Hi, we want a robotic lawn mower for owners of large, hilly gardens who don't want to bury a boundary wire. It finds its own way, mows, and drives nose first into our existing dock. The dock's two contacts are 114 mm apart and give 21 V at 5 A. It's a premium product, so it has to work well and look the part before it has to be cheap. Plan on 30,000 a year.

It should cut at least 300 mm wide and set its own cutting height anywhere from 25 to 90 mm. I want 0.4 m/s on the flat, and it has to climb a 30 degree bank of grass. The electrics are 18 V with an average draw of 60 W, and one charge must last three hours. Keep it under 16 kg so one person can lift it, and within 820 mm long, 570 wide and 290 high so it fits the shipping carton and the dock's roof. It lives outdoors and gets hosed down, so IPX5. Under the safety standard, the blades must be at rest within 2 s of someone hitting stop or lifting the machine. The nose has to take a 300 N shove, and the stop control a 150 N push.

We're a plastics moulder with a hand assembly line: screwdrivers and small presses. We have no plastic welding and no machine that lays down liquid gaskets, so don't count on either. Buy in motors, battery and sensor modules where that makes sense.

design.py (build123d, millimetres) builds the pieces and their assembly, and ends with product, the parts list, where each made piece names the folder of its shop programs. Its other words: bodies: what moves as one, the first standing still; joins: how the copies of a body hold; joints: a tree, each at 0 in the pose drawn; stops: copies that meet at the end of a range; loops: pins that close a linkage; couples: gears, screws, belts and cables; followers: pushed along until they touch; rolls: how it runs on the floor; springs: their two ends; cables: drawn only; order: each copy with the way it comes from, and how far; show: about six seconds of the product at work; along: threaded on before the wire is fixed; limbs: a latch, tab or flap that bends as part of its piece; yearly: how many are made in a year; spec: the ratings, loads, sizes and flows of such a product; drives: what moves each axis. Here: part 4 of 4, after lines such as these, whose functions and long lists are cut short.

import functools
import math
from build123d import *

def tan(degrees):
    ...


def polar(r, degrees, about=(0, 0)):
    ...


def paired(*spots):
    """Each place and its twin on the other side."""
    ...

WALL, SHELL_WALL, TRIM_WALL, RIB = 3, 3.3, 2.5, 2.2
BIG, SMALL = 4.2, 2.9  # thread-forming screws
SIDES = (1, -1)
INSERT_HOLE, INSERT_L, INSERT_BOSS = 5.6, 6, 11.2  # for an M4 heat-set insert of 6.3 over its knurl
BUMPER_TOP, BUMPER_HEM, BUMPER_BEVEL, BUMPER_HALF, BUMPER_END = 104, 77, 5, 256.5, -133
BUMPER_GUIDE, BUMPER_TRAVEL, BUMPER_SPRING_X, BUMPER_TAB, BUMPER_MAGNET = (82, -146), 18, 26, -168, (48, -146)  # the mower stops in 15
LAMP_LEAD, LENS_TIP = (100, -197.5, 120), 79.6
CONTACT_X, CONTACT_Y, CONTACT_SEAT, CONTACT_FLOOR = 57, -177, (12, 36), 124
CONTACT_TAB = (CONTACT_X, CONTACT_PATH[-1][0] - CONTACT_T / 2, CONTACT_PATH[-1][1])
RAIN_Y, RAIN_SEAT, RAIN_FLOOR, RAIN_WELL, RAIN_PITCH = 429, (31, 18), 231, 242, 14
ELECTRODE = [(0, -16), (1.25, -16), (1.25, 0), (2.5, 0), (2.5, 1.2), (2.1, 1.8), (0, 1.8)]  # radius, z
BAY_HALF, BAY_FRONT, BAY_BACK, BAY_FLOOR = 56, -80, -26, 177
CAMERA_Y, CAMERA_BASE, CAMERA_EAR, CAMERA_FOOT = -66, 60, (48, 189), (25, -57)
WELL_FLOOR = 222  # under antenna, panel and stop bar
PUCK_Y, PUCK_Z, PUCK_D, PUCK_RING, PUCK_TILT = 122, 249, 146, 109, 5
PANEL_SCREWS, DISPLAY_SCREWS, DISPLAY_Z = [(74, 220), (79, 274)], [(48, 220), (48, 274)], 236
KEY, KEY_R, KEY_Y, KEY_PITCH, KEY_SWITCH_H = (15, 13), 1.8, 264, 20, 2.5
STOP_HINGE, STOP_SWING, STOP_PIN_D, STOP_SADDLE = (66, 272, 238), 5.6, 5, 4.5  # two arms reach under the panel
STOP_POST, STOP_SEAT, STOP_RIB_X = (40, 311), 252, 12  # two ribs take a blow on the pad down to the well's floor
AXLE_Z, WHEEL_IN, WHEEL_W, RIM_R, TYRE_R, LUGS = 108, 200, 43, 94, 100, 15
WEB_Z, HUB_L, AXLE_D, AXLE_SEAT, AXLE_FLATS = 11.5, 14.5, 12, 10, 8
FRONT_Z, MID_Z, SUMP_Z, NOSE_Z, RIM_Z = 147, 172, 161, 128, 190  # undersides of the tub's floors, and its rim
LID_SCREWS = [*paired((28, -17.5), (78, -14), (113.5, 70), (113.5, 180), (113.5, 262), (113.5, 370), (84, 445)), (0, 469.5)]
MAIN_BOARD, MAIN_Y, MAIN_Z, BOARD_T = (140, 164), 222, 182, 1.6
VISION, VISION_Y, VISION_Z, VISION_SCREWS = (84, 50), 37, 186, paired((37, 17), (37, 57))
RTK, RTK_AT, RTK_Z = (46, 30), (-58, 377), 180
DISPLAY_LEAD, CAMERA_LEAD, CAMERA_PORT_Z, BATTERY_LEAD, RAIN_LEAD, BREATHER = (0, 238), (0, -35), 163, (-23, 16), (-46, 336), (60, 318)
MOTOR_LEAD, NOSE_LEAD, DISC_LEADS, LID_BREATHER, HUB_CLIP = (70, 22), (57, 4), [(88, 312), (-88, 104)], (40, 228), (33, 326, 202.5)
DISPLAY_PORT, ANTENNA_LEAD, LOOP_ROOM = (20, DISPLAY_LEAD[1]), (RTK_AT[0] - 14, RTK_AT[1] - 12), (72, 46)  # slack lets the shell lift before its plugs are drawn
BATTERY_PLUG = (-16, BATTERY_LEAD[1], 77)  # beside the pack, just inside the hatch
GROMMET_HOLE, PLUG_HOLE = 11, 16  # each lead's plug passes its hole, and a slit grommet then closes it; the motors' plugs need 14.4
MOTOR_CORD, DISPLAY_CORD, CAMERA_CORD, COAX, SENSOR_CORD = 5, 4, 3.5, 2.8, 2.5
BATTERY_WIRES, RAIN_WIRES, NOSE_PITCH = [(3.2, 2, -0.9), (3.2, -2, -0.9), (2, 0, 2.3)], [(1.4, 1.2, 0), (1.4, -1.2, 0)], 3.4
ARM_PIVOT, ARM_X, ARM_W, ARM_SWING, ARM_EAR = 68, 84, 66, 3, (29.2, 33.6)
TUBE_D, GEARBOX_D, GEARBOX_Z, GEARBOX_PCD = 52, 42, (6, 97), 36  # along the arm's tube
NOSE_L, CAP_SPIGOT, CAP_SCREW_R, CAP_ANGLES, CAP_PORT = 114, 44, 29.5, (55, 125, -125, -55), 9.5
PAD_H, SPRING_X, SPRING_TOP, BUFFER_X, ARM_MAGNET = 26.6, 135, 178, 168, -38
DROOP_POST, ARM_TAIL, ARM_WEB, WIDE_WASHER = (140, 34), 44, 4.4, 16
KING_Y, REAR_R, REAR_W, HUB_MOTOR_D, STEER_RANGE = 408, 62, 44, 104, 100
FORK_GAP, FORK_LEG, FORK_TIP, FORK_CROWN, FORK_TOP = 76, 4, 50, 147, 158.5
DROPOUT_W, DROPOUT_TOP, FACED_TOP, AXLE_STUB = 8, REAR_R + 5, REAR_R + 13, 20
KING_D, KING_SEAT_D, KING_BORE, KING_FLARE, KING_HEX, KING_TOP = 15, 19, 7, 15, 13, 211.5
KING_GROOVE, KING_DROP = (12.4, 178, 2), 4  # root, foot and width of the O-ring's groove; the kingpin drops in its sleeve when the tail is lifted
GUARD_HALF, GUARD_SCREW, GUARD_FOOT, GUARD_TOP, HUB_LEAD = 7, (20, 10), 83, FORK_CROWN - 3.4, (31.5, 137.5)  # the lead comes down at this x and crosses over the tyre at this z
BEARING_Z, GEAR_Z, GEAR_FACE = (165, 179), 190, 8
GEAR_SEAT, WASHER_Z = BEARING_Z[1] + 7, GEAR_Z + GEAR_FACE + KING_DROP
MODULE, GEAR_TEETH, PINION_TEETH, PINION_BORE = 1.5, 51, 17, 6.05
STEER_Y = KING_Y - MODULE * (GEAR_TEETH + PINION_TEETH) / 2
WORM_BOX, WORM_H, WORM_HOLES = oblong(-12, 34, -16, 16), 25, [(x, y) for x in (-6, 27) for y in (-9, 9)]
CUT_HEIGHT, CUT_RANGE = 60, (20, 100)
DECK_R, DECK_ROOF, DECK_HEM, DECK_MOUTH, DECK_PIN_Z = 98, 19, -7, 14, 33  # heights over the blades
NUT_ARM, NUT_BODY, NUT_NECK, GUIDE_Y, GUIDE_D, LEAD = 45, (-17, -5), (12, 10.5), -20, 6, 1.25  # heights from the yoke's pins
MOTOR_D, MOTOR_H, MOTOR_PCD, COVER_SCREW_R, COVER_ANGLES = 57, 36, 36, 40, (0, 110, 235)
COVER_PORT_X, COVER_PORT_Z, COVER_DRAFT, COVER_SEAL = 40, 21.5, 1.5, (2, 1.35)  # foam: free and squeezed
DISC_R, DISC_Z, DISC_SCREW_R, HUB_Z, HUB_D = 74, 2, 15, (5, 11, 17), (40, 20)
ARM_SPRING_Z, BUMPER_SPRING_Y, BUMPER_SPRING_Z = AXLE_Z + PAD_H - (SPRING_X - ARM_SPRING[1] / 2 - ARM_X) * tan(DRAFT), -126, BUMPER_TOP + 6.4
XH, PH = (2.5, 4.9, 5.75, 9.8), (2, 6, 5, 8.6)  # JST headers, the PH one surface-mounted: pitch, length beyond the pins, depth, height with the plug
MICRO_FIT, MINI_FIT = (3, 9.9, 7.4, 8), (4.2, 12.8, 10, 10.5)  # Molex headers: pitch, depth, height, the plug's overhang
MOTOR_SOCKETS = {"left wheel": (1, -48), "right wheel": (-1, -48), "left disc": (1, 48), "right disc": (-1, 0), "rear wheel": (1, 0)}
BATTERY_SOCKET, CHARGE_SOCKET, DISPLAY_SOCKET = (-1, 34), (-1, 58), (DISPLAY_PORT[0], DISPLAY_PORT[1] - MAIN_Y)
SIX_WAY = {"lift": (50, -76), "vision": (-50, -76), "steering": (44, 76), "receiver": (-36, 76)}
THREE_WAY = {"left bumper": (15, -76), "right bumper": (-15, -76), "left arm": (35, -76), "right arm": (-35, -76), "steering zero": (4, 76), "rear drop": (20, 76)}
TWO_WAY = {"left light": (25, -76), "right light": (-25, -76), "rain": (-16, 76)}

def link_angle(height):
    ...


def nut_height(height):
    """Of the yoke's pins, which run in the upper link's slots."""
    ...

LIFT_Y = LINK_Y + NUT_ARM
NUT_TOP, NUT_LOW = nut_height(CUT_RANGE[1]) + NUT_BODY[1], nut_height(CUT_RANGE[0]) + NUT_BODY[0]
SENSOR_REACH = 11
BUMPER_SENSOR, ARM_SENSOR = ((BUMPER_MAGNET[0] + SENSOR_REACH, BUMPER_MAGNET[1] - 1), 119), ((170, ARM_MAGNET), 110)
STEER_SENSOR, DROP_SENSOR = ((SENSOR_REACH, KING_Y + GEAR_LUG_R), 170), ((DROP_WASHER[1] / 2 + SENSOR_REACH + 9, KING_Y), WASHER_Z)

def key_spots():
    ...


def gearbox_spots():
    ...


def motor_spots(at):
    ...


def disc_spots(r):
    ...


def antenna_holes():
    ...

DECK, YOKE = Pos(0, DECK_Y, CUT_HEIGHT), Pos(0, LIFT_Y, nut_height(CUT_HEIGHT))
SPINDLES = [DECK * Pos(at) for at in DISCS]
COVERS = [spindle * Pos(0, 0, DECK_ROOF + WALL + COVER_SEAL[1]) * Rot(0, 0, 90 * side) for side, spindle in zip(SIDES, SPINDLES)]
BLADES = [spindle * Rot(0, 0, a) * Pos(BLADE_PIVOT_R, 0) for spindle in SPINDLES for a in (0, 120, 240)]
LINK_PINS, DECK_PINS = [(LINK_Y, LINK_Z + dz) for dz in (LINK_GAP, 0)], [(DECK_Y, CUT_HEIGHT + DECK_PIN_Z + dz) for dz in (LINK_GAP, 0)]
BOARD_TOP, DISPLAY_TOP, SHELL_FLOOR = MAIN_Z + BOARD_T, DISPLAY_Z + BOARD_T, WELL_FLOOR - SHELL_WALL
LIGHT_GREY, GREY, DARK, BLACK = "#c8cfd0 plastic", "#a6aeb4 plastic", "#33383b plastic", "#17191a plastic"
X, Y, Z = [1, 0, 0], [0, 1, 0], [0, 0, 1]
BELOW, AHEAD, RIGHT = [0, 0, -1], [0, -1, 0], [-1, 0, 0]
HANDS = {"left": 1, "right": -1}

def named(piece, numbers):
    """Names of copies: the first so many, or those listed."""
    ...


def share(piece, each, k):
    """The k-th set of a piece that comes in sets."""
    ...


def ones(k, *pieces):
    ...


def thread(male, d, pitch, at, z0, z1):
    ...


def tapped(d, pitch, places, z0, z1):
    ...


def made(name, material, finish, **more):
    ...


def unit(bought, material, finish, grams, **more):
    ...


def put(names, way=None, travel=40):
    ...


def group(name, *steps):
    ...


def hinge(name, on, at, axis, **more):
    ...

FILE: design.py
def slide(name, on, at, axis, span, **more):
    return {"name": name, "type": "slide", "on": on, "moves": name, "at": list(at), "axis": axis, "range": span, **more}


def cable(d, *corners, finish="black rubber"):
    """A lead through corners (x, y, z[, body]), each rounded to a little over three diameters."""
    points, bodies = [Vector(c[:3]) for c in corners], [c[3] if len(c) > 3 else "frame" for c in corners]
    ways = [(b - a).normalized() for a, b in zip(points, points[1:])]
    stations = [(bodies[0], points[0], ways[0])]
    for body, point, before, after in zip(bodies[1:], points[1:], ways, ways[1:]):
        reach = 3.15 * d * tan(before.get_angle(after) / 2)
        stations += [(body, point - before * reach, before), (body, point + after * reach, after)]
    stations.append((bodies[-1], points[-1], ways[-1]))
    stations = [s for s, earlier in zip(stations, [None, *stations]) if not earlier or (s[1] - earlier[1]).length > 1]
    return {"d": d, "finish": finish, "through": [[body, [round(v, 2) for v in at], [round(v, 3) for v in way]] for body, at, way in stations]}


def from_side(socket, series, x):
    """Out of a side-entry plug as far as x."""
    (side, y), z = socket, BOARD_TOP + series[2] / 2
    return (side * (MAIN_BOARD[0] / 2 + series[3]), MAIN_Y + y, z), (side * x, MAIN_Y + y, z)


def from_top(socket, z, series=XH):
    """Out of a top-entry plug as far as z."""
    return (socket[0], MAIN_Y + socket[1], BOARD_TOP + series[3]), (socket[0], MAIN_Y + socket[1], z)


def handed(side, *corners):
    return [(side * x, *rest) for x, *rest in corners]


def nose_lead(side, x, dx, dy):
    """From the lane at x over the lift motor, down through the nose grommet as one of its four leads, and out round the arm's front lug."""
    at, lane = (NOSE_LEAD[0] + dx * NOSE_PITCH / 2, NOSE_LEAD[1] + dy * NOSE_PITCH / 2), 87 + (2 * dx + dy) * 1.3
    return handed(side, (x, 112, 203.5), (44 + x / 2, 70, 203.5), (*at, 175 - 3 * dy), (*at, 136 - 1.5 * dy), (lane, -24 + dx, 143 - dy * 1.4))


def side_cables(hand, side):
    arm, tab, port = f"{hand} arm", (CONTACT_X + 3.2, CONTACT_TAB[1], CONTACT_TAB[2] - 1), AXLE_Z + CAP_PORT
    ((bx, by), bz), ((ax, ay), az) = BUMPER_SENSOR, ARM_SENSOR
    charge = [(x, y, z + side * 1.5) for x, y, z in from_side(CHARGE_SOCKET, MICRO_FIT, 88 - side * 1.5)]
    return [
        cable(MOTOR_CORD, *from_side(MOTOR_SOCKETS[f"{hand} wheel"], MICRO_FIT, 95),
              *handed(side, (95, 92, 186), (*MOTOR_LEAD, 186), (*MOTOR_LEAD, 138), (53, 0, port, arm), (ARM_X + GEARBOX_Z[0], 0, port, arm))),
        cable(SENSOR_CORD, *charge, (-88 + side * 1.5, 255, 203.5), (side * 7, 168 + side * 6, 203.5), *nose_lead(side, 7, -1, -1),
              *handed(side, (83, -52, 143), (68, -112, 134), (69, -135, 114), (69, *tab[1:]), tab), finish="red rubber" if side > 0 else "black rubber"),
        cable(SENSOR_CORD, *from_top(THREE_WAY[f"{hand} bumper"], 203.5), *nose_lead(side, 15, -1, 1),
              *handed(side, (85, -50, 139), (64, -100, 130), (63, -121, 118), (bx - SENSOR_REACH, -130, bz - 5), (bx - SENSOR_REACH, by + 6, bz - 5))),
        cable(SENSOR_CORD, *from_top(TWO_WAY[f"{hand} light"], 203.5), *nose_lead(side, 25, 1, 1),
              *handed(side, (90, -52, 140), (72, -112, 132), (73, -135, 121), (73, -165, 121), (LAMP_LEAD[0], -178, LAMP_LEAD[2]), LAMP_LEAD)),
        cable(SENSOR_CORD, *from_top(THREE_WAY[f"{hand} arm"], 203.5), *nose_lead(side, 35, 1, -1),
              *handed(side, (104, ay, 143), (ax - SENSOR_REACH, ay, 142), (ax - SENSOR_REACH, ay, az))),
    ]


def battery_wire(d, dx, dy, finish):
    """One of the pack's wires, set off from the middle of the bundle."""
    plug = [(x, y - dx * 2, z + dy) for x, y, z in from_side(BATTERY_SOCKET, MINI_FIT, 93 - dx)]
    way = [(-93, 236, 181), (-90, 140, 181), (-70, 100, 181), (-52, 38, 180), (-42, 29, 168), (*BATTERY_LEAD, 164)]
    x, y, z = BATTERY_PLUG
    bay = [(BATTERY_LEAD[0] + dx, y + dy, 138), (x - 20 + dx, y + dy, 118), (x - 20 + dx, y + dy, z + dx), (x - 6, y + dy, z + dx)]
    return cable(d, *plug, *((u + dx, v + dy, w + dy * 1.5) for u, v, w in way), *bay, finish=finish)


def disc_cable(hand, k, *inside):
    (x, y), side, port = DISC_LEADS[k], HANDS[hand], (COVERS[k] * Pos(MOTOR_D / 2, 0, COVER_PORT_Z)).position
    return cable(MOTOR_CORD, *from_side(MOTOR_SOCKETS[f"{hand} disc"], MICRO_FIT, 95), *inside, (x, y, 193), (x, y, 146), (x + side * 55, y + side * 5, 128),
                 (x + side * 52, port.Y + side * 48, port.Z, "deck"), (port.X, port.Y + side * 48, port.Z, "deck"), (*port, "deck"))


def arm_steps(k, side):
    out, back = [side, 0, 0], [-side, 0, 0]
    return [
        group(f"arm {k}", put(f"Swing arm-{k}"), put(f"Arm bush-{2 * k - 1}", Y, 15), put(f"Arm bush-{2 * k}", AHEAD, 15), put(f"Arm magnet-{k}", out, 60),
              put(ones(k, "Wheel bearing outer ring", "Wheel bearing inner ring"), out, 50), put(ones(k, "Wheel motor", "Wheel shaft"), back, 170), put(f"Wheel seal-{k}", out),
              put(share("Bonded seal", 4, k), out), put(share("Gearbox screw", 4, k), out),
              group(f"cap {k}", put(f"Arm cap-{k}"), put(f"Cap O-ring-{k}", out, 10)),
              put(f"@cap {k}", back), put(share("Cap screw", len(CAP_ANGLES), k), back), put(f"Cap grommet-{k}", back)),
        put(f"Arm spring-{k}", BELOW, 100), put(f"@arm {k}", BELOW, 110), put(f"Pivot pin-{k}", Y, 100), put(f"E-clip-{k}", BELOW), put(f"Droop screw-{k}", BELOW)]


def disc_steps(k):
    return [put(share("Limiter", 3, k), BELOW, 30), put(ones(k, "Blade motor", "Spindle"), Z, 60), put(share("Blade motor screw", 3, k), BELOW, 30), put(ones(k, "Cover seal", "Thermal pad"), Z, 50),
            put(f"Motor cover-{k}", Z, 50), put(share("Cover screw", 3, k), Z, 60), put(f"Cover grommet-{k}", Y if k == 1 else AHEAD, 15),
            put(f"Disc hub-{k}", BELOW), put(f"Hub washer-{k}", BELOW), put(f"Hub screw-{k}", BELOW),
            group(f"disc {k}", put(f"Blade disc-{k}"), put(share("Blade insert", 3, k), BELOW, 15), put(share("Blade", 3, k), BELOW, 15), put(share("Blade screw", 3, k), BELOW, 15)),
            put(f"@disc {k}", BELOW), put(share("Disc screw", 3, k), BELOW, 25)]


def wheel_steps(k, side):
    out = [side, 0, 0]
    return [group(f"wheel {k}", put(f"Front wheel-{k}"), put(f"Front tyre-{k}", out, 60)), put(f"Wheel hub-{k}", out, 60), put(f"@wheel {k}", out, 70),
            put(f"Wheel washer-{k}", out, 60), put(f"Wheel nut-{k}", out, 60), put(f"Wheel cover-{k}", out)]


WHEEL_MOTOR = "brushless planetary gear motor 42 mm, 18 V 35 W, 150:1, with Hall sensors"
HUB_MOTOR = "geared brushless hub motor 104 mm, 18 V 30 W, with Hall sensors"
STEERING_MOTOR = "worm gear motor 46 x 32, 18 V 12 W, 50 rpm, with encoder"
LIFT_DRIVE = "worm gear motor 46 x 32 with M8 lead screw, 18 V 5 W, 72 rpm, with encoder"
BLADE_MOTOR = "brushless motor 57 mm, 18 V 60 W, 2800 rpm, with Hall sensors"
LED_STRIP = unit("potted flexible LED strip, white, 5 V 0.6 W", "PET", "white plastic", 3)
FLANGE_SCREW = unit("washer-head screw for plastics 4.2 x 16", "stainless steel 304", "stainless steel", 3, threads=[thread(True, BIG, -1.89, (0, 0), 0, -16)])
WIDE_SCREW = unit(f"screw for plastics 4.2 x 16 with a captive washer of {WIDE_WASHER}", "stainless steel 304", "stainless steel", 3.7, threads=FLANGE_SCREW["threads"])
INSERT = unit("heat-set insert M4 x 6, 6.3 over its knurl, for a 5.6 hole", "brass C360", "brass", 0.8, threads=tapped(4, 0.7, [(0, 0)], 0, -INSERT_L))
GROMMETS = {GROMMET_HOLE: {"Antenna": "one 2.8", "Camera": "one 3.5", "Rain": "two 1.4"},
            PLUG_HOLE: {**dict.fromkeys(("Cap", "Cover", "Floor"), "one 5"), "Display": "one 4", "Nose": "four 2.5", "Battery": "three 2 to 3.2"}}
LID_GROMMETS, FLOOR_GROMMETS = ones(1, "Antenna grommet", "Display grommet", "Rain grommet"), [*named("Floor grommet", 4), *named("Nose grommet", 2)]
SHAFT_END, AXLE_END = WHEEL_IN - ARM_X + HUB_L, FORK_GAP / 2
LIFT_RANGE = [nut_height(height) - nut_height(CUT_HEIGHT) for height in CUT_RANGE]
SCREW_RANGE = [-travel * 360 / LEAD for travel in reversed(LIFT_RANGE)]
CONNECTORS = {"Motor connector": 5, "Battery connector": 1, "Charge connector": 1, "Display connector": 1, "Six-way connector": 4, "Three-way connector": len(THREE_WAY), "Two-way connector": 3}
BOARD_CONNECTORS = [copy for piece, count in CONNECTORS.items() for copy in named(piece, count)]
PAIR = tuple(zip((1, 2), HANDS, SIDES))

product = {
    "name": "Three-wheel-drive robotic lawn mower",
    "yearly": 30000,
    "pieces": {
        **made("Tub", "PP-GF30", BLACK), **made("Lid", "PP-GF30", BLACK), **made("Hatch", "PP-GF30", BLACK),
        **{name: piece for host in ("Lid", "Hatch", "Cover", "Motor", "Panel", "Well") for name, piece in made(f"{host} seal", "foam", "black foam").items()},  # closed-cell EPDM, squeezed by a third
        **made("Top shell", "ASA", LIGHT_GREY), **made("Skirt", "ASA", GREY), **made("Bumper", "PP", "#2b2e30 plastic"),
        **made("Left lens", "PC", "#f0f2f1 plastic"), **made("Right lens", "PC", "#f0f2f1 plastic"), **made("Left insert", "ASA", BLACK), **made("Right insert", "ASA", BLACK),
        **made("Charging contact", "brass C260", "nickel"), **made("Contact holder", "ASA", BLACK),
        **made("Rain cup", "ASA", BLACK), **made("Rain electrode", "stainless steel 304", "stainless steel"),
        **made("Camera hood", "ASA", "#5d666b plastic"), **made("Camera bezel", "ASA", BLACK), **made("Glass tape", "foam", "black foam"), **made("Antenna cap", "ASA", LIGHT_GREY),
        **made("Panel", "ASA", DARK), **made("Display window", "PC", "clear"), **made("Keypad", "silicone", "#4a5053 rubber"), **made("Stop bar", "ASA", "#d4121c plastic"),
        **made("Wheel hub", "sintered stainless steel", "stainless steel"),
        **made("Front wheel", "PP-GF30", "#e87a1e plastic"), **made("Front tyre", "TPE", "black rubber"), **made("Wheel cover", "ASA", GREY),
        **made("Swing arm", "PA6-GF30", BLACK), **made("Arm cap", "PA6-GF30", BLACK), **made("Pivot pin", "stainless steel 304", "stainless steel"),
        **made("Arm spring", "stainless steel 304", "stainless steel"), **made("Bumper spring", "stainless steel 304", "stainless steel"), **made("Stop spring", "stainless steel 304", "stainless steel"),
        **made("Fork", "aluminium A380", "black paint"), **made("Rear tyre", "rubber NR", "black rubber"),
        **made("Kingpin", "stainless steel 303", "stainless steel", threads=[thread(True, 12, 1, (0, 0), KING_TOP, WASHER_Z + 1.5)]),
        **made("Steering sleeve", "brass C360", "brass"), **made("Kingpin washer", "galvanised steel DX51D", "zinc steel"), **made("Cable guard", "PA6-GF30", BLACK),
        **made("Steering gear", "acetal (POM)", "white plastic"), **made("Steering pinion", "sintered steel", "steel"),
        **made("Lift link", "PA6-GF30", BLACK), **made("Yoke", "PA6-GF30", BLACK), **made("Lift nut", "acetal (POM)", "white plastic", threads=tapped(8, LEAD, [(0, 0)], *NUT_BODY)),
        **made("Guide pin", "stainless steel 304", "stainless steel"), **made("Deck", "PP-GF30", DARK), **made("Motor cover", "aluminium A380", "black paint"),
        **made("Disc hub", "aluminium 6061-T6", "aluminium", threads=tapped(4, 0.7, disc_spots(DISC_SCREW_R), *HUB_Z[:2])), **made("Blade disc", "PA6-GF30", BLACK),
        **made("Blade", "stainless steel 420", "stainless steel"), **made("Blade screw", "stainless steel 304", "stainless steel", threads=[thread(True, 4, 0.7, (0, 0), 1, 6)]),
        **made("Battery strap", "stainless steel 304", "stainless steel"), **made("Heat spreader", "aluminium A380", "aluminium"),
        **made("Main board", "FR4", "green"), **made("Display board", "FR4", "green"),
        "Wheel motor": unit(WHEEL_MOTOR, "steel", "steel", 710, threads=tapped(3, 0.5, gearbox_spots(), GEARBOX_Z[1], GEARBOX_Z[1] - 9.5)),
        "Wheel shaft": unit(WHEEL_MOTOR, "steel", "steel", 48, threads=[thread(True, 8, 1.25, (0, 0), SHAFT_END + 13, SHAFT_END - 1)]),
        "Hub motor axle": unit(HUB_MOTOR, "steel", "steel", 720, threads=[thread(True, 10, 1.5, (0, 0), side * (AXLE_END + AXLE_STUB), side * AXLE_END) for side in SIDES]),
        "Hub motor shell": unit(HUB_MOTOR, "aluminium", "black paint", 540),
        "Steering motor": unit(STEERING_MOTOR, "steel", "zinc steel", 160, threads=tapped(3, 0.5, WORM_HOLES, 0, 6.5)),
        "Steering shaft": unit(STEERING_MOTOR, "steel", "steel", 20),
        "Lift motor": unit(LIFT_DRIVE, "steel", "zinc steel", 160, threads=tapped(3, 0.5, WORM_HOLES, 0, 6.5)),
        "Lift screw": unit(LIFT_DRIVE, "stainless steel 303", "stainless steel", 40, threads=[thread(True, 8, LEAD, (0, 0), NUT_LOW - 2 - MID_Z - WALL, -8)]),
        "Blade motor": unit(BLADE_MOTOR, "steel", "aluminium", 450, threads=tapped(4, 0.7, motor_spots((0, 0)), DECK_ROOF + WALL, DECK_ROOF + WALL + 8)),
        "Spindle": unit(BLADE_MOTOR, "steel", "steel", 34, threads=tapped(4, 0.7, [(0, 0)], HUB_Z[0] + 0.3, HUB_Z[0] + 10.5)),
        "Battery": unit("lithium-ion pack 5S3P 21700, 18 V 15 Ah, with protection board and thermistor", "ABS", "#2a5fa8 plastic", 1500),
        "Battery plug": unit("keyed battery plug, two poles of 30 A and one signal", "PA6", "yellow plastic", 3),
        "Receptacle": unit("flag receptacle 4.8 x 0.8, tinned", "brass C260", "tin", 0.4),
        "Battery pad": unit("self-adhesive foam pad 60 x 92 x 2.8", "foam", "black foam", 2),
        "Stereo camera": unit("sealed stereo camera module, 60 mm base, 5 V 1.5 W", "aluminium", "black paint", 70, threads=tapped(3, 0.5, paired(CAMERA_FOOT), BAY_FLOOR, BAY_FLOOR + 6.5)),
        "Camera glass": unit("cover glass 92 x 17 x 1.2, coated", "glass", "clear", 5),
        "Antenna": unit("sealed active multi-band GNSS antenna 104 mm", "FR4", "white plastic", 120, threads=tapped(3, 0.5, antenna_holes(), 0, 6.5)),
        "RTK receiver": unit("RTK receiver and radio module, 5 V 1 W", "FR4", "#1f5c99 plastic", 15),
        "Vision computer": unit("vision computer module with Wi-Fi, 5 V 4 W", "FR4", "#1f5c99 plastic", 35),
        "Thermal pad": unit("self-adhesive thermal pad 22 x 22 x 1.2", "silicone", "grey rubber", 2),
        "LCD": unit("segment LCD module 76 x 30 with backlight, I2C, 5 V", "glass", "#9aa39e plastic", 16),
        "Hall sensor": unit("sealed linear Hall sensor with lug, 3.3 V", "PA6", BLACK, 3),
        "Left LED strip": LED_STRIP, "Right LED strip": LED_STRIP,
        "Motor connector": unit("Micro-Fit 3.0 header with plug, 8-way, 8 A", "PA6", BLACK, 3),
        "Charge connector": unit("Micro-Fit 3.0 header with plug, 2-way, 8 A", "PA6", BLACK, 1),
        "Battery connector": unit("Mini-Fit Jr header with plug, 6-way, 13 A", "PA6", "white plastic", 6),
        **{f"{name} connector": unit(f"JST XH header with plug, {ways}-way, 3 A", "PA6", "white plastic", 1) for name, ways in (("Six-way", 6), ("Three-way", 3), ("Two-way", 2))},
        "Display connector": unit("JST PH surface-mount header with plug, 8-way, 2 A", "PA6", "white plastic", 1),
        **{f"{name} grommet": unit(f"slit sealing grommet, {hole} mm hole, {leads} mm leads", "rubber EPDM", "black rubber", 0.7 if hole == GROMMET_HOLE else 1.5)
           for hole, kinds in GROMMETS.items() for name, leads in kinds.items()},
        "Kingpin bung": unit("cable seal for a 7 mm bore, one 5 mm lead", "rubber EPDM", "black rubber", 0.3),
        "Bonded seal": unit("bonded seal washer M3, stainless with an NBR lip", "stainless steel 304", "stainless steel", 0.2),
        "Breather": unit("push-in membrane vent with gasket, for a 5 mm hole", "PP", "white plastic", 0.5),
        "Buffer": unit("push-in rubber buffer 10 x 3 for a 4 mm hole", "rubber EPDM", "black rubber", 0.3),
        "Arm bush": unit("flanged polymer bush 8 x 10 x 6", "acetal (POM)", "white plastic", 0.4),
        "Limiter": unit("flanged compression limiter for M4, 6 x 3", "stainless steel 303", "stainless steel", 0.7), "Hatch insert": INSERT, "Blade insert": INSERT,
        "Wheel seal": unit("shaft seal 12 x 28 x 5", "rubber NBR", "black rubber", 4), "Kingpin seal": unit("shaft seal 24 x 32 x 5", "rubber NBR", "black rubber", 3),
        "Hub washer": unit("large washer ISO 7093 M4", "stainless steel 304", "stainless steel", 1),
        "Stop bar screw": FLANGE_SCREW, "Body screw": FLANGE_SCREW, "Bumper screw": WIDE_SCREW, "Droop screw": WIDE_SCREW,
        "Tail screw": unit("washer-head screw for plastics 4.2 x 19", "stainless steel 304", "stainless steel", 3.3, threads=[thread(True, BIG, -1.89, (0, 0), 0, -19)]),
        "Wheel washer": unit("large washer ISO 7093 M8", "stainless steel 304", "stainless steel", 6),
        "Yoke pin": unit("grooved pin ISO 8740 5 x 24", "stainless steel 303", "stainless steel", 3.6),
        "Ring magnet": unit("countersunk ring magnet 10 x 3, N42, epoxy-coated", "steel", "black paint", 1.5),
        "Drop magnet": unit("ferrite ring magnet 48 x 24 x 3, magnetised along its axis", "steel", "black paint", 20),
        "Magnet screw": unit("countersunk screw for plastics 2.9 x 10", "stainless steel 304", "stainless steel", 0.5, threads=[thread(True, SMALL, -1.3, (0, 0), -1.55, -10)]),
        # A2 stainless. The machine screws come with a locking patch, and the kingpin's nut is set with thread locker.
        **{name: {"bought": standard, "material": "stainless steel 304", "finish": "stainless steel"} for standard, names in {
            "TAPPING 2.9x9.5": ("Short trim screw", "Bezel screw", "Display screw", "Board screw", "Sensor screw"),
            "TAPPING 2.9x13": ("Trim screw", "Strap screw", "Cap screw", "Cover screw", "Guard screw"), "TAPPING 2.9x16": ("Spreader screw",),
            "TAPPING 4.2x16": ("Lid screw",),
            "ISO7045 M3x8": ("Sensor head screw", "Gearmotor screw"), "ISO7380 M3x25": ("Gearbox screw",),
            "ISO7380 M4x8": ("Hatch screw", "Disc screw"), "ISO7380 M4x10": ("Hub screw", "Blade motor screw"), "DIN6799 7": ("E-clip",),
            "ISO7089 M10": ("Axle washer",),
            "ISO7040 M8": ("Wheel nut",), "ISO7040 M10": ("Axle nut",), "ISO4035 M12x1": ("Kingpin nut",)}.items() for name in names},

        **{name: {"bought": standard} for standard, names in {
            "BEARING 6001": ("Wheel bearing outer ring", "Wheel bearing inner ring"), "BEARING 6804": ("Steering bearing outer ring", "Steering bearing inner ring"),
            "MAGNET 6x3": ("Stop magnet", "Arm magnet"),
            "ORING 44x2.5": ("Cap O-ring",), "ORING 10x1.5": ("Lift O-ring",), "ORING 12x1.5": ("Kingpin O-ring",)}.items() for name in names},
    },
    "bodies": {
        "frame": ["Tub-1"],
        **{f"{hand} arm": [*ones(k, "Swing arm", "Arm magnet", "Wheel motor", "Wheel bearing outer ring", "Wheel seal", "Arm cap", "Cap O-ring", "Cap grommet"),
                           *share("Arm bush", 2, k), *share("Gearbox screw", 4, k), *share("Bonded seal", 4, k), *share("Cap screw", len(CAP_ANGLES), k)] for k, hand, _ in PAIR},
        **{f"{hand} wheel": ones(k, "Front wheel", "Wheel hub", "Front tyre", "Wheel cover", "Wheel shaft", "Wheel bearing inner ring", "Wheel washer", "Wheel nut") for k, hand, _ in PAIR},
        "steering": [*ones(1, "Steering sleeve", "Steering gear"), *ones(3, "Ring magnet", "Magnet screw"), *named("Steering bearing inner ring", 2)],
        "rear drop": [*ones(1, "Fork", "Kingpin", "Kingpin O-ring", "Kingpin washer", "Drop magnet", "Kingpin nut", "Kingpin bung", "Cable guard", "Hub motor axle"),
                      *named("Guard screw", 2), *named("Axle washer", 2), *named("Axle nut", 2)],
        "rear wheel": ones(1, "Hub motor shell", "Rear tyre"),
        "pinion": ones(1, "Steering pinion", "Steering shaft"),
        "lift screw": ["Lift screw-1"], "lift nut": ["Lift nut-1"], "deck float": ["Yoke-1", *named("Yoke pin", 2)], "upper link": ["Lift link-1"], "lower link": ["Lift link-2"],
        "deck": ["Deck-1", *named("Pivot pin", (5, 6)), *named("E-clip", (5, 6)), *named("Blade motor screw", 6), *named("Limiter", 6), *named("Cover screw", 6),
                 *(copy for k in (1, 2) for copy in ones(k, "Blade motor", "Motor cover", "Cover seal", "Cover grommet", "Thermal pad"))],
        **{f"{hand} disc": [*ones(k, "Blade disc", "Disc hub", "Spindle", "Hub washer", "Hub screw"), *share("Disc screw", 3, k), *share("Blade insert", 3, k), *share("Blade screw", 3, k)] for k, hand, _ in PAIR},
        **{f"blade {k}": [f"Blade-{k}"] for k in range(1, len(BLADES) + 1)},
        "bumper": ["Bumper-1", *named("Ring magnet", 2), *named("Magnet screw", 2)],
        "stop bar": ["Stop bar-1", *named("Stop magnet", 2), *named("Stop bar screw", 2)],
    },
    # Guide pin, kingpin and rain electrodes are knurled where they are pressed; the pinion sits on a flat, in retaining compound.
    # Each wheel shaft slides into its bearing, in medium-strength retaining compound, so that no press force goes through the gearbox.
    "joins": [
        *([f"{hand} {piece}-1", host, "glue"] for hand in ("Left", "Right") for piece, host in (("lens", "Top shell-1"), ("LED strip", f"{hand} lens-1"))),
        *(["Glass tape-1", copy, "glue"] for copy in ones(1, "Camera bezel", "Camera glass")), ["Display window-1", "Panel-1", "glue"], ["LCD-1", "Display board-1", "solder"], ["Display connector-2", "Display board-1", "solder"],
        *([connector, "Main board-1", "solder"] for connector in BOARD_CONNECTORS),
        ["Thermal pad-3", "Vision computer-1", "glue"], ["Battery pad-1", "Battery-1", "glue"], ["Well seal-1", "Top shell-1", "glue"], ["Battery plug-1", "Battery-1", "press"], ["Rear tyre-1", "Hub motor shell-1", "glue"],
        *([copy, "Tub-1", "press"] for copy in (*named("Hatch insert", 6), *named("Buffer", 2), *named("Steering bearing outer ring", 2), "Kingpin seal-1", "Guide pin-1")),
        *([copy, "Deck-1", "press"] for copy in named("Limiter", 6)), ["Steering gear-1", "Steering sleeve-1", "press"], ["Drop magnet-1", "Kingpin washer-1", "glue"],
        *([copy, "Tub-1", "snap"] for copy in (*FLOOR_GROMMETS, *ones(1, "Battery grommet", "Camera grommet", "Breather"))), *([copy, "Lid-1", "snap"] for copy in (*LID_GROMMETS, "Breather-2")),
        *([copy, "Stop bar-1", "glue"] for copy in named("Stop magnet", 2)), ["Kingpin bung-1", "Kingpin-1", "press"], ["Kingpin-1", "Fork-1", "press"], ["Steering pinion-1", "Steering shaft-1", "glue"],
        *([f"{a}-{k}", f"{b}-{k}", how] for k in (1, 2) for a, b, how in (
            ("Contact holder", "Charging contact", "overmould"), ("Receptacle", "Charging contact", "press"), ("Front tyre", "Front wheel", "overmould"), ("Wheel cover", "Front wheel", "snap"),
            ("Arm magnet", "Swing arm", "glue"), ("Thermal pad", "Blade motor", "glue"), ("Wheel bearing outer ring", "Swing arm", "press"), ("Wheel seal", "Swing arm", "press"),
            ("Wheel bearing inner ring", "Wheel shaft", "glue"), ("Cap grommet", "Arm cap", "snap"), ("Cover grommet", "Motor cover", "snap"))),
        *([f"{a}-{k}", f"{b}-1", "press"] for k in (1, 2) for a, b in (("Rain electrode", "Rain cup"), ("Yoke pin", "Yoke"), ("Steering bearing inner ring", "Steering sleeve"))),
        *([copy, f"{host}-{k}", "press"] for k in (1, 2) for piece, each, host in (("Arm bush", 2, "Swing arm"), ("Blade insert", 3, "Blade disc")) for copy in share(piece, each, k)),
    ],
    # Each wheel drops when it is lifted, and a Hall sensor sees it: an arm under 16 N of wheel load (45 N standing, over 22 on a slope of 35 degrees), the kingpin by its weight.
    # The bumper slides between its screws' heads and two ribs of the tub, over 22 mm. Struck off centre, it also skews in its slots as far as a corner stop
    "joints": [
        *(hinge(f"{hand} arm", "frame", (side * ARM_PIVOT, 0, AXLE_Z), [0, -side, 0], range=[-ARM_SWING, ARM_SWING], lifted=True) for _, hand, side in PAIR),
        *(hinge(f"{hand} wheel", f"{hand} arm", (side * WHEEL_IN, 0, AXLE_Z), X) for _, hand, side in PAIR),
        hinge("steering", "frame", (0, KING_Y, BEARING_Z[1]), Z, range=[-STEER_RANGE, STEER_RANGE]),
        hinge("pinion", "frame", (0, STEER_Y, GEAR_Z), Z),
        slide("rear drop", "steering", (0, KING_Y, BEARING_Z[1]), BELOW, [0, KING_DROP], lifted=True),
        hinge("rear wheel", "rear drop", (0, KING_Y, REAR_R), X),
        hinge("lift screw", "frame", (0, LIFT_Y, MID_Z), Z, range=SCREW_RANGE),
        slide("lift nut", "frame", YOKE.position, Z, LIFT_RANGE),
        slide("deck float", "lift nut", YOKE.position, Z, [0, LIFT_RANGE[1]]),
        hinge("upper link", "frame", (0, *LINK_PINS[0]), X),
        hinge("lower link", "frame", (0, *LINK_PINS[1]), X),
        hinge("deck", "upper link", (0, *DECK_PINS[0]), X),
        *(hinge(f"{hand} disc", "deck", spindle.position, Z) for hand, spindle in zip(HANDS, SPINDLES)),
        *(hinge(f"blade {k + 1}", f"{list(HANDS)[k // 3]} disc", blade.position, Z) for k, blade in enumerate(BLADES)),
        slide("bumper", "frame", (0, BUMPER_GUIDE[1], BUMPER_TOP), Y, [0, BUMPER_TRAVEL]),
        hinge("stop bar", "frame", (0, *STOP_HINGE[1:]), RIGHT, range=[0, STOP_SWING]),
    ],
    "stops": [
        *({"joint": f"{hand} arm", "at": at, "between": ones(k, "Swing arm", stop)} for k, hand, _ in PAIR for at, stop in ((ARM_SWING, "Buffer"), (-ARM_SWING, "Droop screw"))),
        {"joint": "rear drop", "at": 0, "between": ["Fork-1", "Steering sleeve-1"]}, {"joint": "rear drop", "at": KING_DROP, "between": ["Kingpin washer-1", "Steering gear-1"]},
        {"joint": "lift nut", "at": LIFT_RANGE[0], "between": ["Lift nut-1", "Guide pin-1"]}, {"joint": "lift nut", "at": LIFT_RANGE[1], "between": ["Lift nut-1", "Tub-1"]},
        {"joint": "deck float", "at": 0, "between": ["Yoke-1", "Lift nut-1"]}, {"joint": "deck float", "at": LIFT_RANGE[1], "between": ["Yoke-1", "Tub-1"]},
        *({"joint": "bumper", "at": at, "between": ["Bumper-1", "Tub-1"]} for at in (0, BUMPER_TRAVEL)),
        {"joint": "stop bar", "at": 0, "between": ["Stop bar screw-1", "Top shell-1"]}, {"joint": "stop bar", "at": STOP_SWING, "between": ["Stop bar-1", "Top shell-1"]},
    ],
    "loops": [{"between": ["lower link", "deck"], "at": [0, *DECK_PINS[1]], "axis": X},
              {"between": ["upper link", "deck float"], "type": "slot", "at": list(YOKE.position), "axis": X, "along": [0, *polar(1, link_angle(CUT_HEIGHT))]}],
    "couples": [
        {"follows": "pinion", "drive": "steering", "ratio": -GEAR_TEETH / PINION_TEETH, "between": ["Steering pinion-1", "Steering gear-1"]},
        {"follows": "lift nut", "drive": "lift screw", "ratio": -LEAD / 360, "between": ["Lift nut-1", "Lift screw-1"]},
    ],
    "followers": [{"joint": "deck float", "between": ["Yoke-1", "Lift nut-1"], "toward": -1}],
    "limbs": [{"name": f"key {k}", "of": "Keypad-1", "box": [[x - KEY[0] / 2 - 0.1, -KEY[1] / 2 - 0.1, 0], [x + KEY[0] / 2 + 0.1, KEY[1] / 2 + 0.1, 16]],
               "at": [x, KEY_Y + KEY[1] / 2, DISPLAY_TOP + 2.4], "axis": X, "range": [0, 1.6]} for k, (x, _) in enumerate(key_spots(), 1)],
    "springs": [
        *({"copy": f"Arm spring-{k}", "from": ["frame", [side * SPRING_X, 0, SPRING_TOP]], "to": [f"{hand} arm", [side * SPRING_X, 0, ARM_SPRING_Z]]} for k, hand, side in PAIR),
        *({"copy": f"Bumper spring-{k}", "from": ["frame", [side * BUMPER_SPRING_X, BUMPER_SPRING_Y, BUMPER_SPRING_Z]],
           "to": ["bumper", [side * BUMPER_SPRING_X, BUMPER_TAB, BUMPER_SPRING_Z]]} for k, _, side in PAIR),
        *({"copy": f"Stop spring-{k}", "from": ["frame", [*at, WELL_FLOOR]], "to": ["stop bar", [*at, STOP_SEAT]]} for k, at in enumerate(paired(STOP_POST), 1)),
    ],
    "drives": [
        *({"joint": f"{hand} wheel", "by": ones(k, "Wheel motor", "Wheel shaft"), "rated": 4.5, "peak": 9, "speed": 240} for k, hand, _ in PAIR),
        {"joint": "rear wheel", "by": ones(1, "Hub motor axle", "Hub motor shell"), "rated": 2.5, "peak": 5, "speed": 420},
        {"joint": "steering", "by": ones(1, "Steering motor", "Steering shaft"), "rated": 2.7, "peak": 5, "speed": 100},
        {"joint": "lift screw", "by": ones(1, "Lift motor", "Lift screw"), "rated": 0.25, "peak": 0.28, "speed": 430},  # 240 N at the nut, 70 N at the deck; the driver limits the peak
        *({"joint": f"{hand} disc", "by": ones(k, "Blade motor", "Spindle"), "rated": 0.2, "peak": 0.27, "speed": 16800} for k, hand, _ in PAIR),
    ],
    "rolls": {"along": AHEAD, "wheels": [["left wheel", "Front tyre-1"], ["right wheel", "Front tyre-2"], ["rear wheel", "Rear tyre-1"]]},
    # Rails: pack 18 V (15 to 21), 3.3 A mean, fused at 20 A, behind a main switch that the power key turns on and the controller holds; off, nothing is drawn.
    #   Charge input 21 V 5 A from the nose contacts: fused at 7.5 A, measured, and switched by the controller by the pack's voltage and thermistor.
    #   5 V 3 A by a step-down converter from pack or dock; 3.3 V 0.3 A from that by a regulator. All on the main board, with a six-axis inertial sensor and a buzzer.
    # Wheel motors (2.4 A, 4 A peak), hub motor (2 A, 4 A) and blade motors (4.2 A, 5.7 A): one MCT8316 bridge each, good for 8 A, whose current and fault line the controller reads;
    #   an 8-core lead each, three phases of 0.75 mm2 and five Hall wires. The hub motor's runs through the kingpin, and its contacts go into their plug afterwards.
    # Steering motor (limited to 1.4 A) and lift motor (0.3 A, so that it may home against its top stop): one DRV8871 each; a 6-core lead each, with the encoder. The worms hold them.
    # Linear Hall sensors (bumper 2, wheel drop 3, steering zero 1): 3.3 V, 3-core leads to analogue inputs. Rain electrodes: two wires to an analogue input.
    # Lights: 5 V, switched by a transistor. Vision computer and RTK receiver: 5 V and a serial line each; camera by its own lead, antenna by coax.
    # Display board: 8-core lead with 5 V, I2C shifted to 5 V, two key lines and two stop lines. Each stop line is low only while its Hall switch sees its magnet.
    # Either line, the controller, or a watchdog that the controller hasn't answered for 0.1 s, clears a latch that only a new start sets. Cleared, it opens the blade bridges, takes their supply off and brakes each disc
    #   through 1.5 ohms from each phase to ground (at rest within 2 s), shorts the wheel motors, and shuts the two H-bridges off.
    "cables": [
        *(lead for hand, side in HANDS.items() for lead in side_cables(hand, side)),
        disc_cable("left", 0, (95, 292, 190)), disc_cable("right", 1, (-95, 190, 196), (-88, 135, 193)),
        cable(MOTOR_CORD, *from_side(MOTOR_SOCKETS["rear wheel"], MICRO_FIT, 95), (93, 250, 199), (HUB_CLIP[0], 278, HUB_CLIP[2]), (HUB_CLIP[0], 345, HUB_CLIP[2]), (25, 372, HUB_CLIP[2]),
              (14.5, 387, 228.7), (0, KING_Y, 228.7), *((x, KING_Y, z, "rear drop") for x, z in ((0, 190), (0, HUB_LEAD[1]), HUB_LEAD, (HUB_LEAD[0], REAR_R + 7.5)))),
        *(battery_wire(*wire, f"{colour} rubber") for wire, colour in zip(BATTERY_WIRES, ("red", "black", "white"))),
        cable(3, *from_top(SIX_WAY["lift"], 204), (58, 124, 204), (88, 120, 196), (88, LIFT_Y, 194), (WORM_BOX[1][0] + 39, LIFT_Y, 194)),
        cable(3, *from_top(SIX_WAY["steering"], 204), (70, 322, 200), (86, 335, 184), (86, STEER_Y, 182), (WORM_BOX[1][0] + 39, STEER_Y, 182)),
        cable(3, *from_top(SIX_WAY["vision"], 204), (-50, 120, 204), (-30, 94, 183.5), (-11, 80, 183.5), (-11, VISION_Y + 24.5, 183.5)),
        cable(3, *from_top(SIX_WAY["receiver"], 204), (RTK_AT[0] + 3, 318, 200), (RTK_AT[0] + 8, 345, 184), (RTK_AT[0] + 8, RTK_AT[1] - 15, 184)),
        cable(SENSOR_CORD, *from_top(THREE_WAY["steering zero"], 203), (-10, 335, 198), (-58, 372, 193), (-50, 434, 184), (-24, STEER_SENSOR[0][1], 178), (-6, STEER_SENSOR[0][1], 178)),
        cable(SENSOR_CORD, *from_top(THREE_WAY["rear drop"], 203), (22, 335, 195), (44, 352, 194), (46, 372, 200), *((DROP_SENSOR[0][0] - SENSOR_REACH, y, DROP_SENSOR[1] + 5) for y in (390, KING_Y - 6))),
        cable(DISPLAY_CORD, *from_top(DISPLAY_SOCKET, 226, PH), (DISPLAY_PORT[0], 264, 226), (-28, 264, 221), (-28, DISPLAY_LEAD[1], 213.5), (*DISPLAY_LEAD, 213.5), (*DISPLAY_LEAD, DISPLAY_Z - PH[3])),
        *(cable(d, *[(x + dx, y, z) for x, y, z in from_top(TWO_WAY["rain"], 201)], *((RAIN_LEAD[0] + dx, RAIN_LEAD[1], z) for z in (199, 216)), (-40 + dx, 436 - 2 * side, 219),
                (-side * RAIN_PITCH / 2, RAIN_Y + 3 - side, 219), (-side * RAIN_PITCH / 2, RAIN_Y, RAIN_WELL + ELECTRODE[0][1])) for (d, dx, _), side in zip(RAIN_WIRES, SIDES)),
        cable(COAX, (3, PUCK_Y, WELL_FLOOR - 7), (60, PUCK_Y, 212), (60, 190, 212), (-62, 190, 212), (-62, 330, 212), (ANTENNA_LEAD[0], 346, 222), (*ANTENNA_LEAD, 222), (*ANTENNA_LEAD, RTK_Z + BOARD_T + 5)),
        cable(CAMERA_CORD, (0, CAMERA_Y + 19, 190), (*CAMERA_LEAD, 190), (*CAMERA_LEAD, 161), (30, CAMERA_LEAD[1], 161), (30, -90, 159), (-26, -90, 157), (-26, -52, 157), (0, -26, CAMERA_PORT_Z),
              (0, VISION_Y - 19, CAMERA_PORT_Z), (0, VISION_Y - 19, VISION_Z - 5)),
    ],
    # Every lead is plugged into the main board while the tub is open, and its slit grommet follows it. The shell's leads are then left hanging out of the lid and the nose.
    "order": [
        put("Tub-1"), put(["Breather-1", *named("Hatch insert", 6), *named("Buffer", 2)], BELOW, 100),
        group("sleeve", put("Steering sleeve-1"), put(ones(1, "Steering bearing outer ring", "Steering bearing inner ring"), Z, 50)), put("@sleeve", BELOW, 60),
        put(ones(2, "Steering bearing outer ring", "Steering bearing inner ring"), Z), put("Kingpin seal-1", BELOW),
        put("Lift O-ring-1", Z), put(named("Motor seal", 2), Z), put(ones(1, "Lift motor", "Lift screw"), Z, 100), put(ones(1, "Steering motor", "Steering shaft"), Z),
        put(named("Gearmotor screw", 8), BELOW, 80),
        put("Steering pinion-1", Z), put("Battery grommet-1", Z), put(["Hall sensor-5", "RTK receiver-1", "Vision computer-1"], Z), put(["Sensor screw-5", "Thermal pad-3", *named("Board screw", (6, 7))], Z),
        put("Heat spreader-1", Z), put(named("Spreader screw", 4), Z),
        group("gear", put("Steering gear-1"), put("Ring magnet-3", BELOW, 10), put("Magnet screw-3", BELOW, 15)), put("@gear", Z),
        group("fork", put("Fork-1"), put("Kingpin-1", BELOW, 170), put("Kingpin O-ring-1", Z), put("Cable guard-1", BELOW, 110), put(named("Guard screw", 2), Z, 70),
              group("hub", put(ones(1, "Hub motor axle", "Hub motor shell")), put("Rear tyre-1", X, 90)), put("@hub", BELOW, 90),
              *(step for k, way in ((1, X), (2, RIGHT)) for step in (put(f"Axle washer-{k}", way, 20), put(f"Axle nut-{k}", way, 20)))),
        put("@fork", BELOW, 130), group("washer", put("Kingpin washer-1"), put("Drop magnet-1", Z, 10)), put("@washer", Z), put("Kingpin nut-1", Z), put("Kingpin bung-1", Z),
        put("Hall sensor-6", Z), put("Sensor screw-6", Z),
        group("main board", put("Main board-1"), put(BOARD_CONNECTORS, Z, 15)), put("@main board", Z), put(named("Board screw", 5), Z),
        put(named("Hall sensor", 4), BELOW, 60), put(named("Sensor screw", 4), BELOW, 60),
        *(step for k, _, side in PAIR for step in arm_steps(k, side)),
        group("deck", put("Deck-1"), put("Lift link-2", Z, 60), put("Pivot pin-6", RIGHT, 240),
              group("upper link", put("Lift link-1"), put("Yoke-1", BELOW), put("Yoke pin-1", X), put("Yoke pin-2", RIGHT)), put("@upper link", Z), put("Pivot pin-5", RIGHT, 240),
              put(named("E-clip", (5, 6)), Y, 30), *disc_steps(1), *disc_steps(2)),
        put("@deck", BELOW, 170), put(named("Pivot pin", (3, 4)), X, 300), put(named("E-clip", (3, 4)), Y, 30), put("Lift nut-1", BELOW, 150), put("Guide pin-1", BELOW, 170),
        put(FLOOR_GROMMETS, Z, 70), put("Camera grommet-1", AHEAD),
        group("lid", put("Lid-1"), put("Lid seal-1", BELOW, 15), put("Breather-2", Z, 30)), put("@lid", Z, 50), put(LID_GROMMETS, Z), put(named("Lid screw", len(LID_SCREWS)), Z, 60),
        put("Skirt-1", Y, 420), put(named("Body screw", (5, 6)), Z, 70),
        group("shell", put("Top shell-1"),
              *(step for hand in ("Left", "Right") for step in (group(f"{hand} light", put(f"{hand} lens-1"), put(f"{hand} LED strip-1", Y, 80)), put(f"@{hand} light", AHEAD, 100))),
              put(["Left insert-1", "Right insert-1"], BELOW, 130),
              *(step for k in (1, 2) for step in (group(f"contact {k}", put(f"Charging contact-{k}"), put(f"Contact holder-{k}", BELOW, 50)), put(f"@contact {k}", Z, 150))),
              group("rain sensor", put("Rain cup-1"), put(named("Rain electrode", 2), Z, 25)), put("@rain sensor", Z), put(named("Short trim screw", 5), BELOW, 110),
              group("camera", put("Camera bezel-1"), put("Glass tape-1", AHEAD, 20), put("Camera glass-1", AHEAD, 20), put("Stereo camera-1", Y), put(named("Bezel screw", 2), Y)),
              put("@camera", Z, 80), put("Antenna-1", Z), put(named("Sensor head screw", 5), BELOW, 120), put("Camera hood-1", Z, 70), put("Antenna cap-1", Z), put("Panel seal-1", Z),
              group("display", put("Display board-1"), put(["LCD-1", "Keypad-1"], Z, 20), put("Display connector-2", BELOW, 20)), put("@display", Z), put(named("Display screw", 4), Z),
              put(named("Stop spring", 2), Z), group("stop bar", put("Stop bar-1"), put(named("Stop magnet", 2), Z)), put("@stop bar", Z, 50), put(named("Stop bar screw", 2), BELOW, 130),
              group("panel", put("Panel-1"), put("Display window-1", Z, 10)), put("@panel", Z), put(named("Trim screw", 11), BELOW, 130), put("Well seal-1", BELOW, 130)),
        put("@shell", Z, 140), put([*named("Tail screw", 4), *named("Body screw", 4), *named("Receptacle", 2)], BELOW, 200),
        group("bumper", put("Bumper-1"), put([*named("Ring magnet", 2), *named("Bumper spring", 2)], Z, 20), put(named("Magnet screw", 2), Z, 20)),
        put("@bumper", BELOW, 120), put(named("Bumper screw", 2), BELOW, 120),
        *(step for k, _, side in PAIR for step in wheel_steps(k, side)),
        group("battery", put("Battery-1"), put("Battery pad-1", Z, 10)), put("@battery", BELOW, 150), {"put": ["Battery plug-1"], "path": [[-10, 0, 0], [0, 0, -100]]},
        put("Battery strap-1", BELOW, 100), put(named("Strap screw", 2), BELOW, 110),
        put("Hatch seal-1", BELOW, 90), put("Hatch-1", BELOW, 90), put(named("Hatch screw", 6), BELOW, 90),
    ],
    "show": [
        {"move": {"lift screw": SCREW_RANGE[0]}, "seconds": 0.8},
        {"move": {"lift screw": SCREW_RANGE[1] * 0.7, "left disc": 720, "right disc": -720}, "seconds": 1.2},
        {"move": {"roll": 600, "left disc": 3600, "right disc": -3600}, "light": True, "seconds": 2.2, "steady": True},
        {"move": {"bumper": BUMPER_TRAVEL, "left arm": 2}, "seconds": 0.4},
        {"move": {"roll": 450, "bumper": 0, "left arm": 0, "steering": 90, "left disc": 4320, "right disc": -4320}, "seconds": 1},
        {"move": {"steering": -45, "stop bar": STOP_SWING}, "seconds": 0.8},
    ],
    "spec": {"size": [741, 513, 259], "grams": 14500, "volts": 18, "watts": 60, "run_hours": 3, "ip": 5,
             "work": [{"drive": "lift screw", "by": "motor", "out": "lift nut", "travel": 27.5, "newtons": 170, "rated": 250}],
             "loads": [{"on": "Bumper-1", "newtons": 300, "way": Y}, {"on": "Stop bar-1", "newtons": 150, "way": BELOW}, {"joint": "left wheel", "newton_metres": 9}]},
}
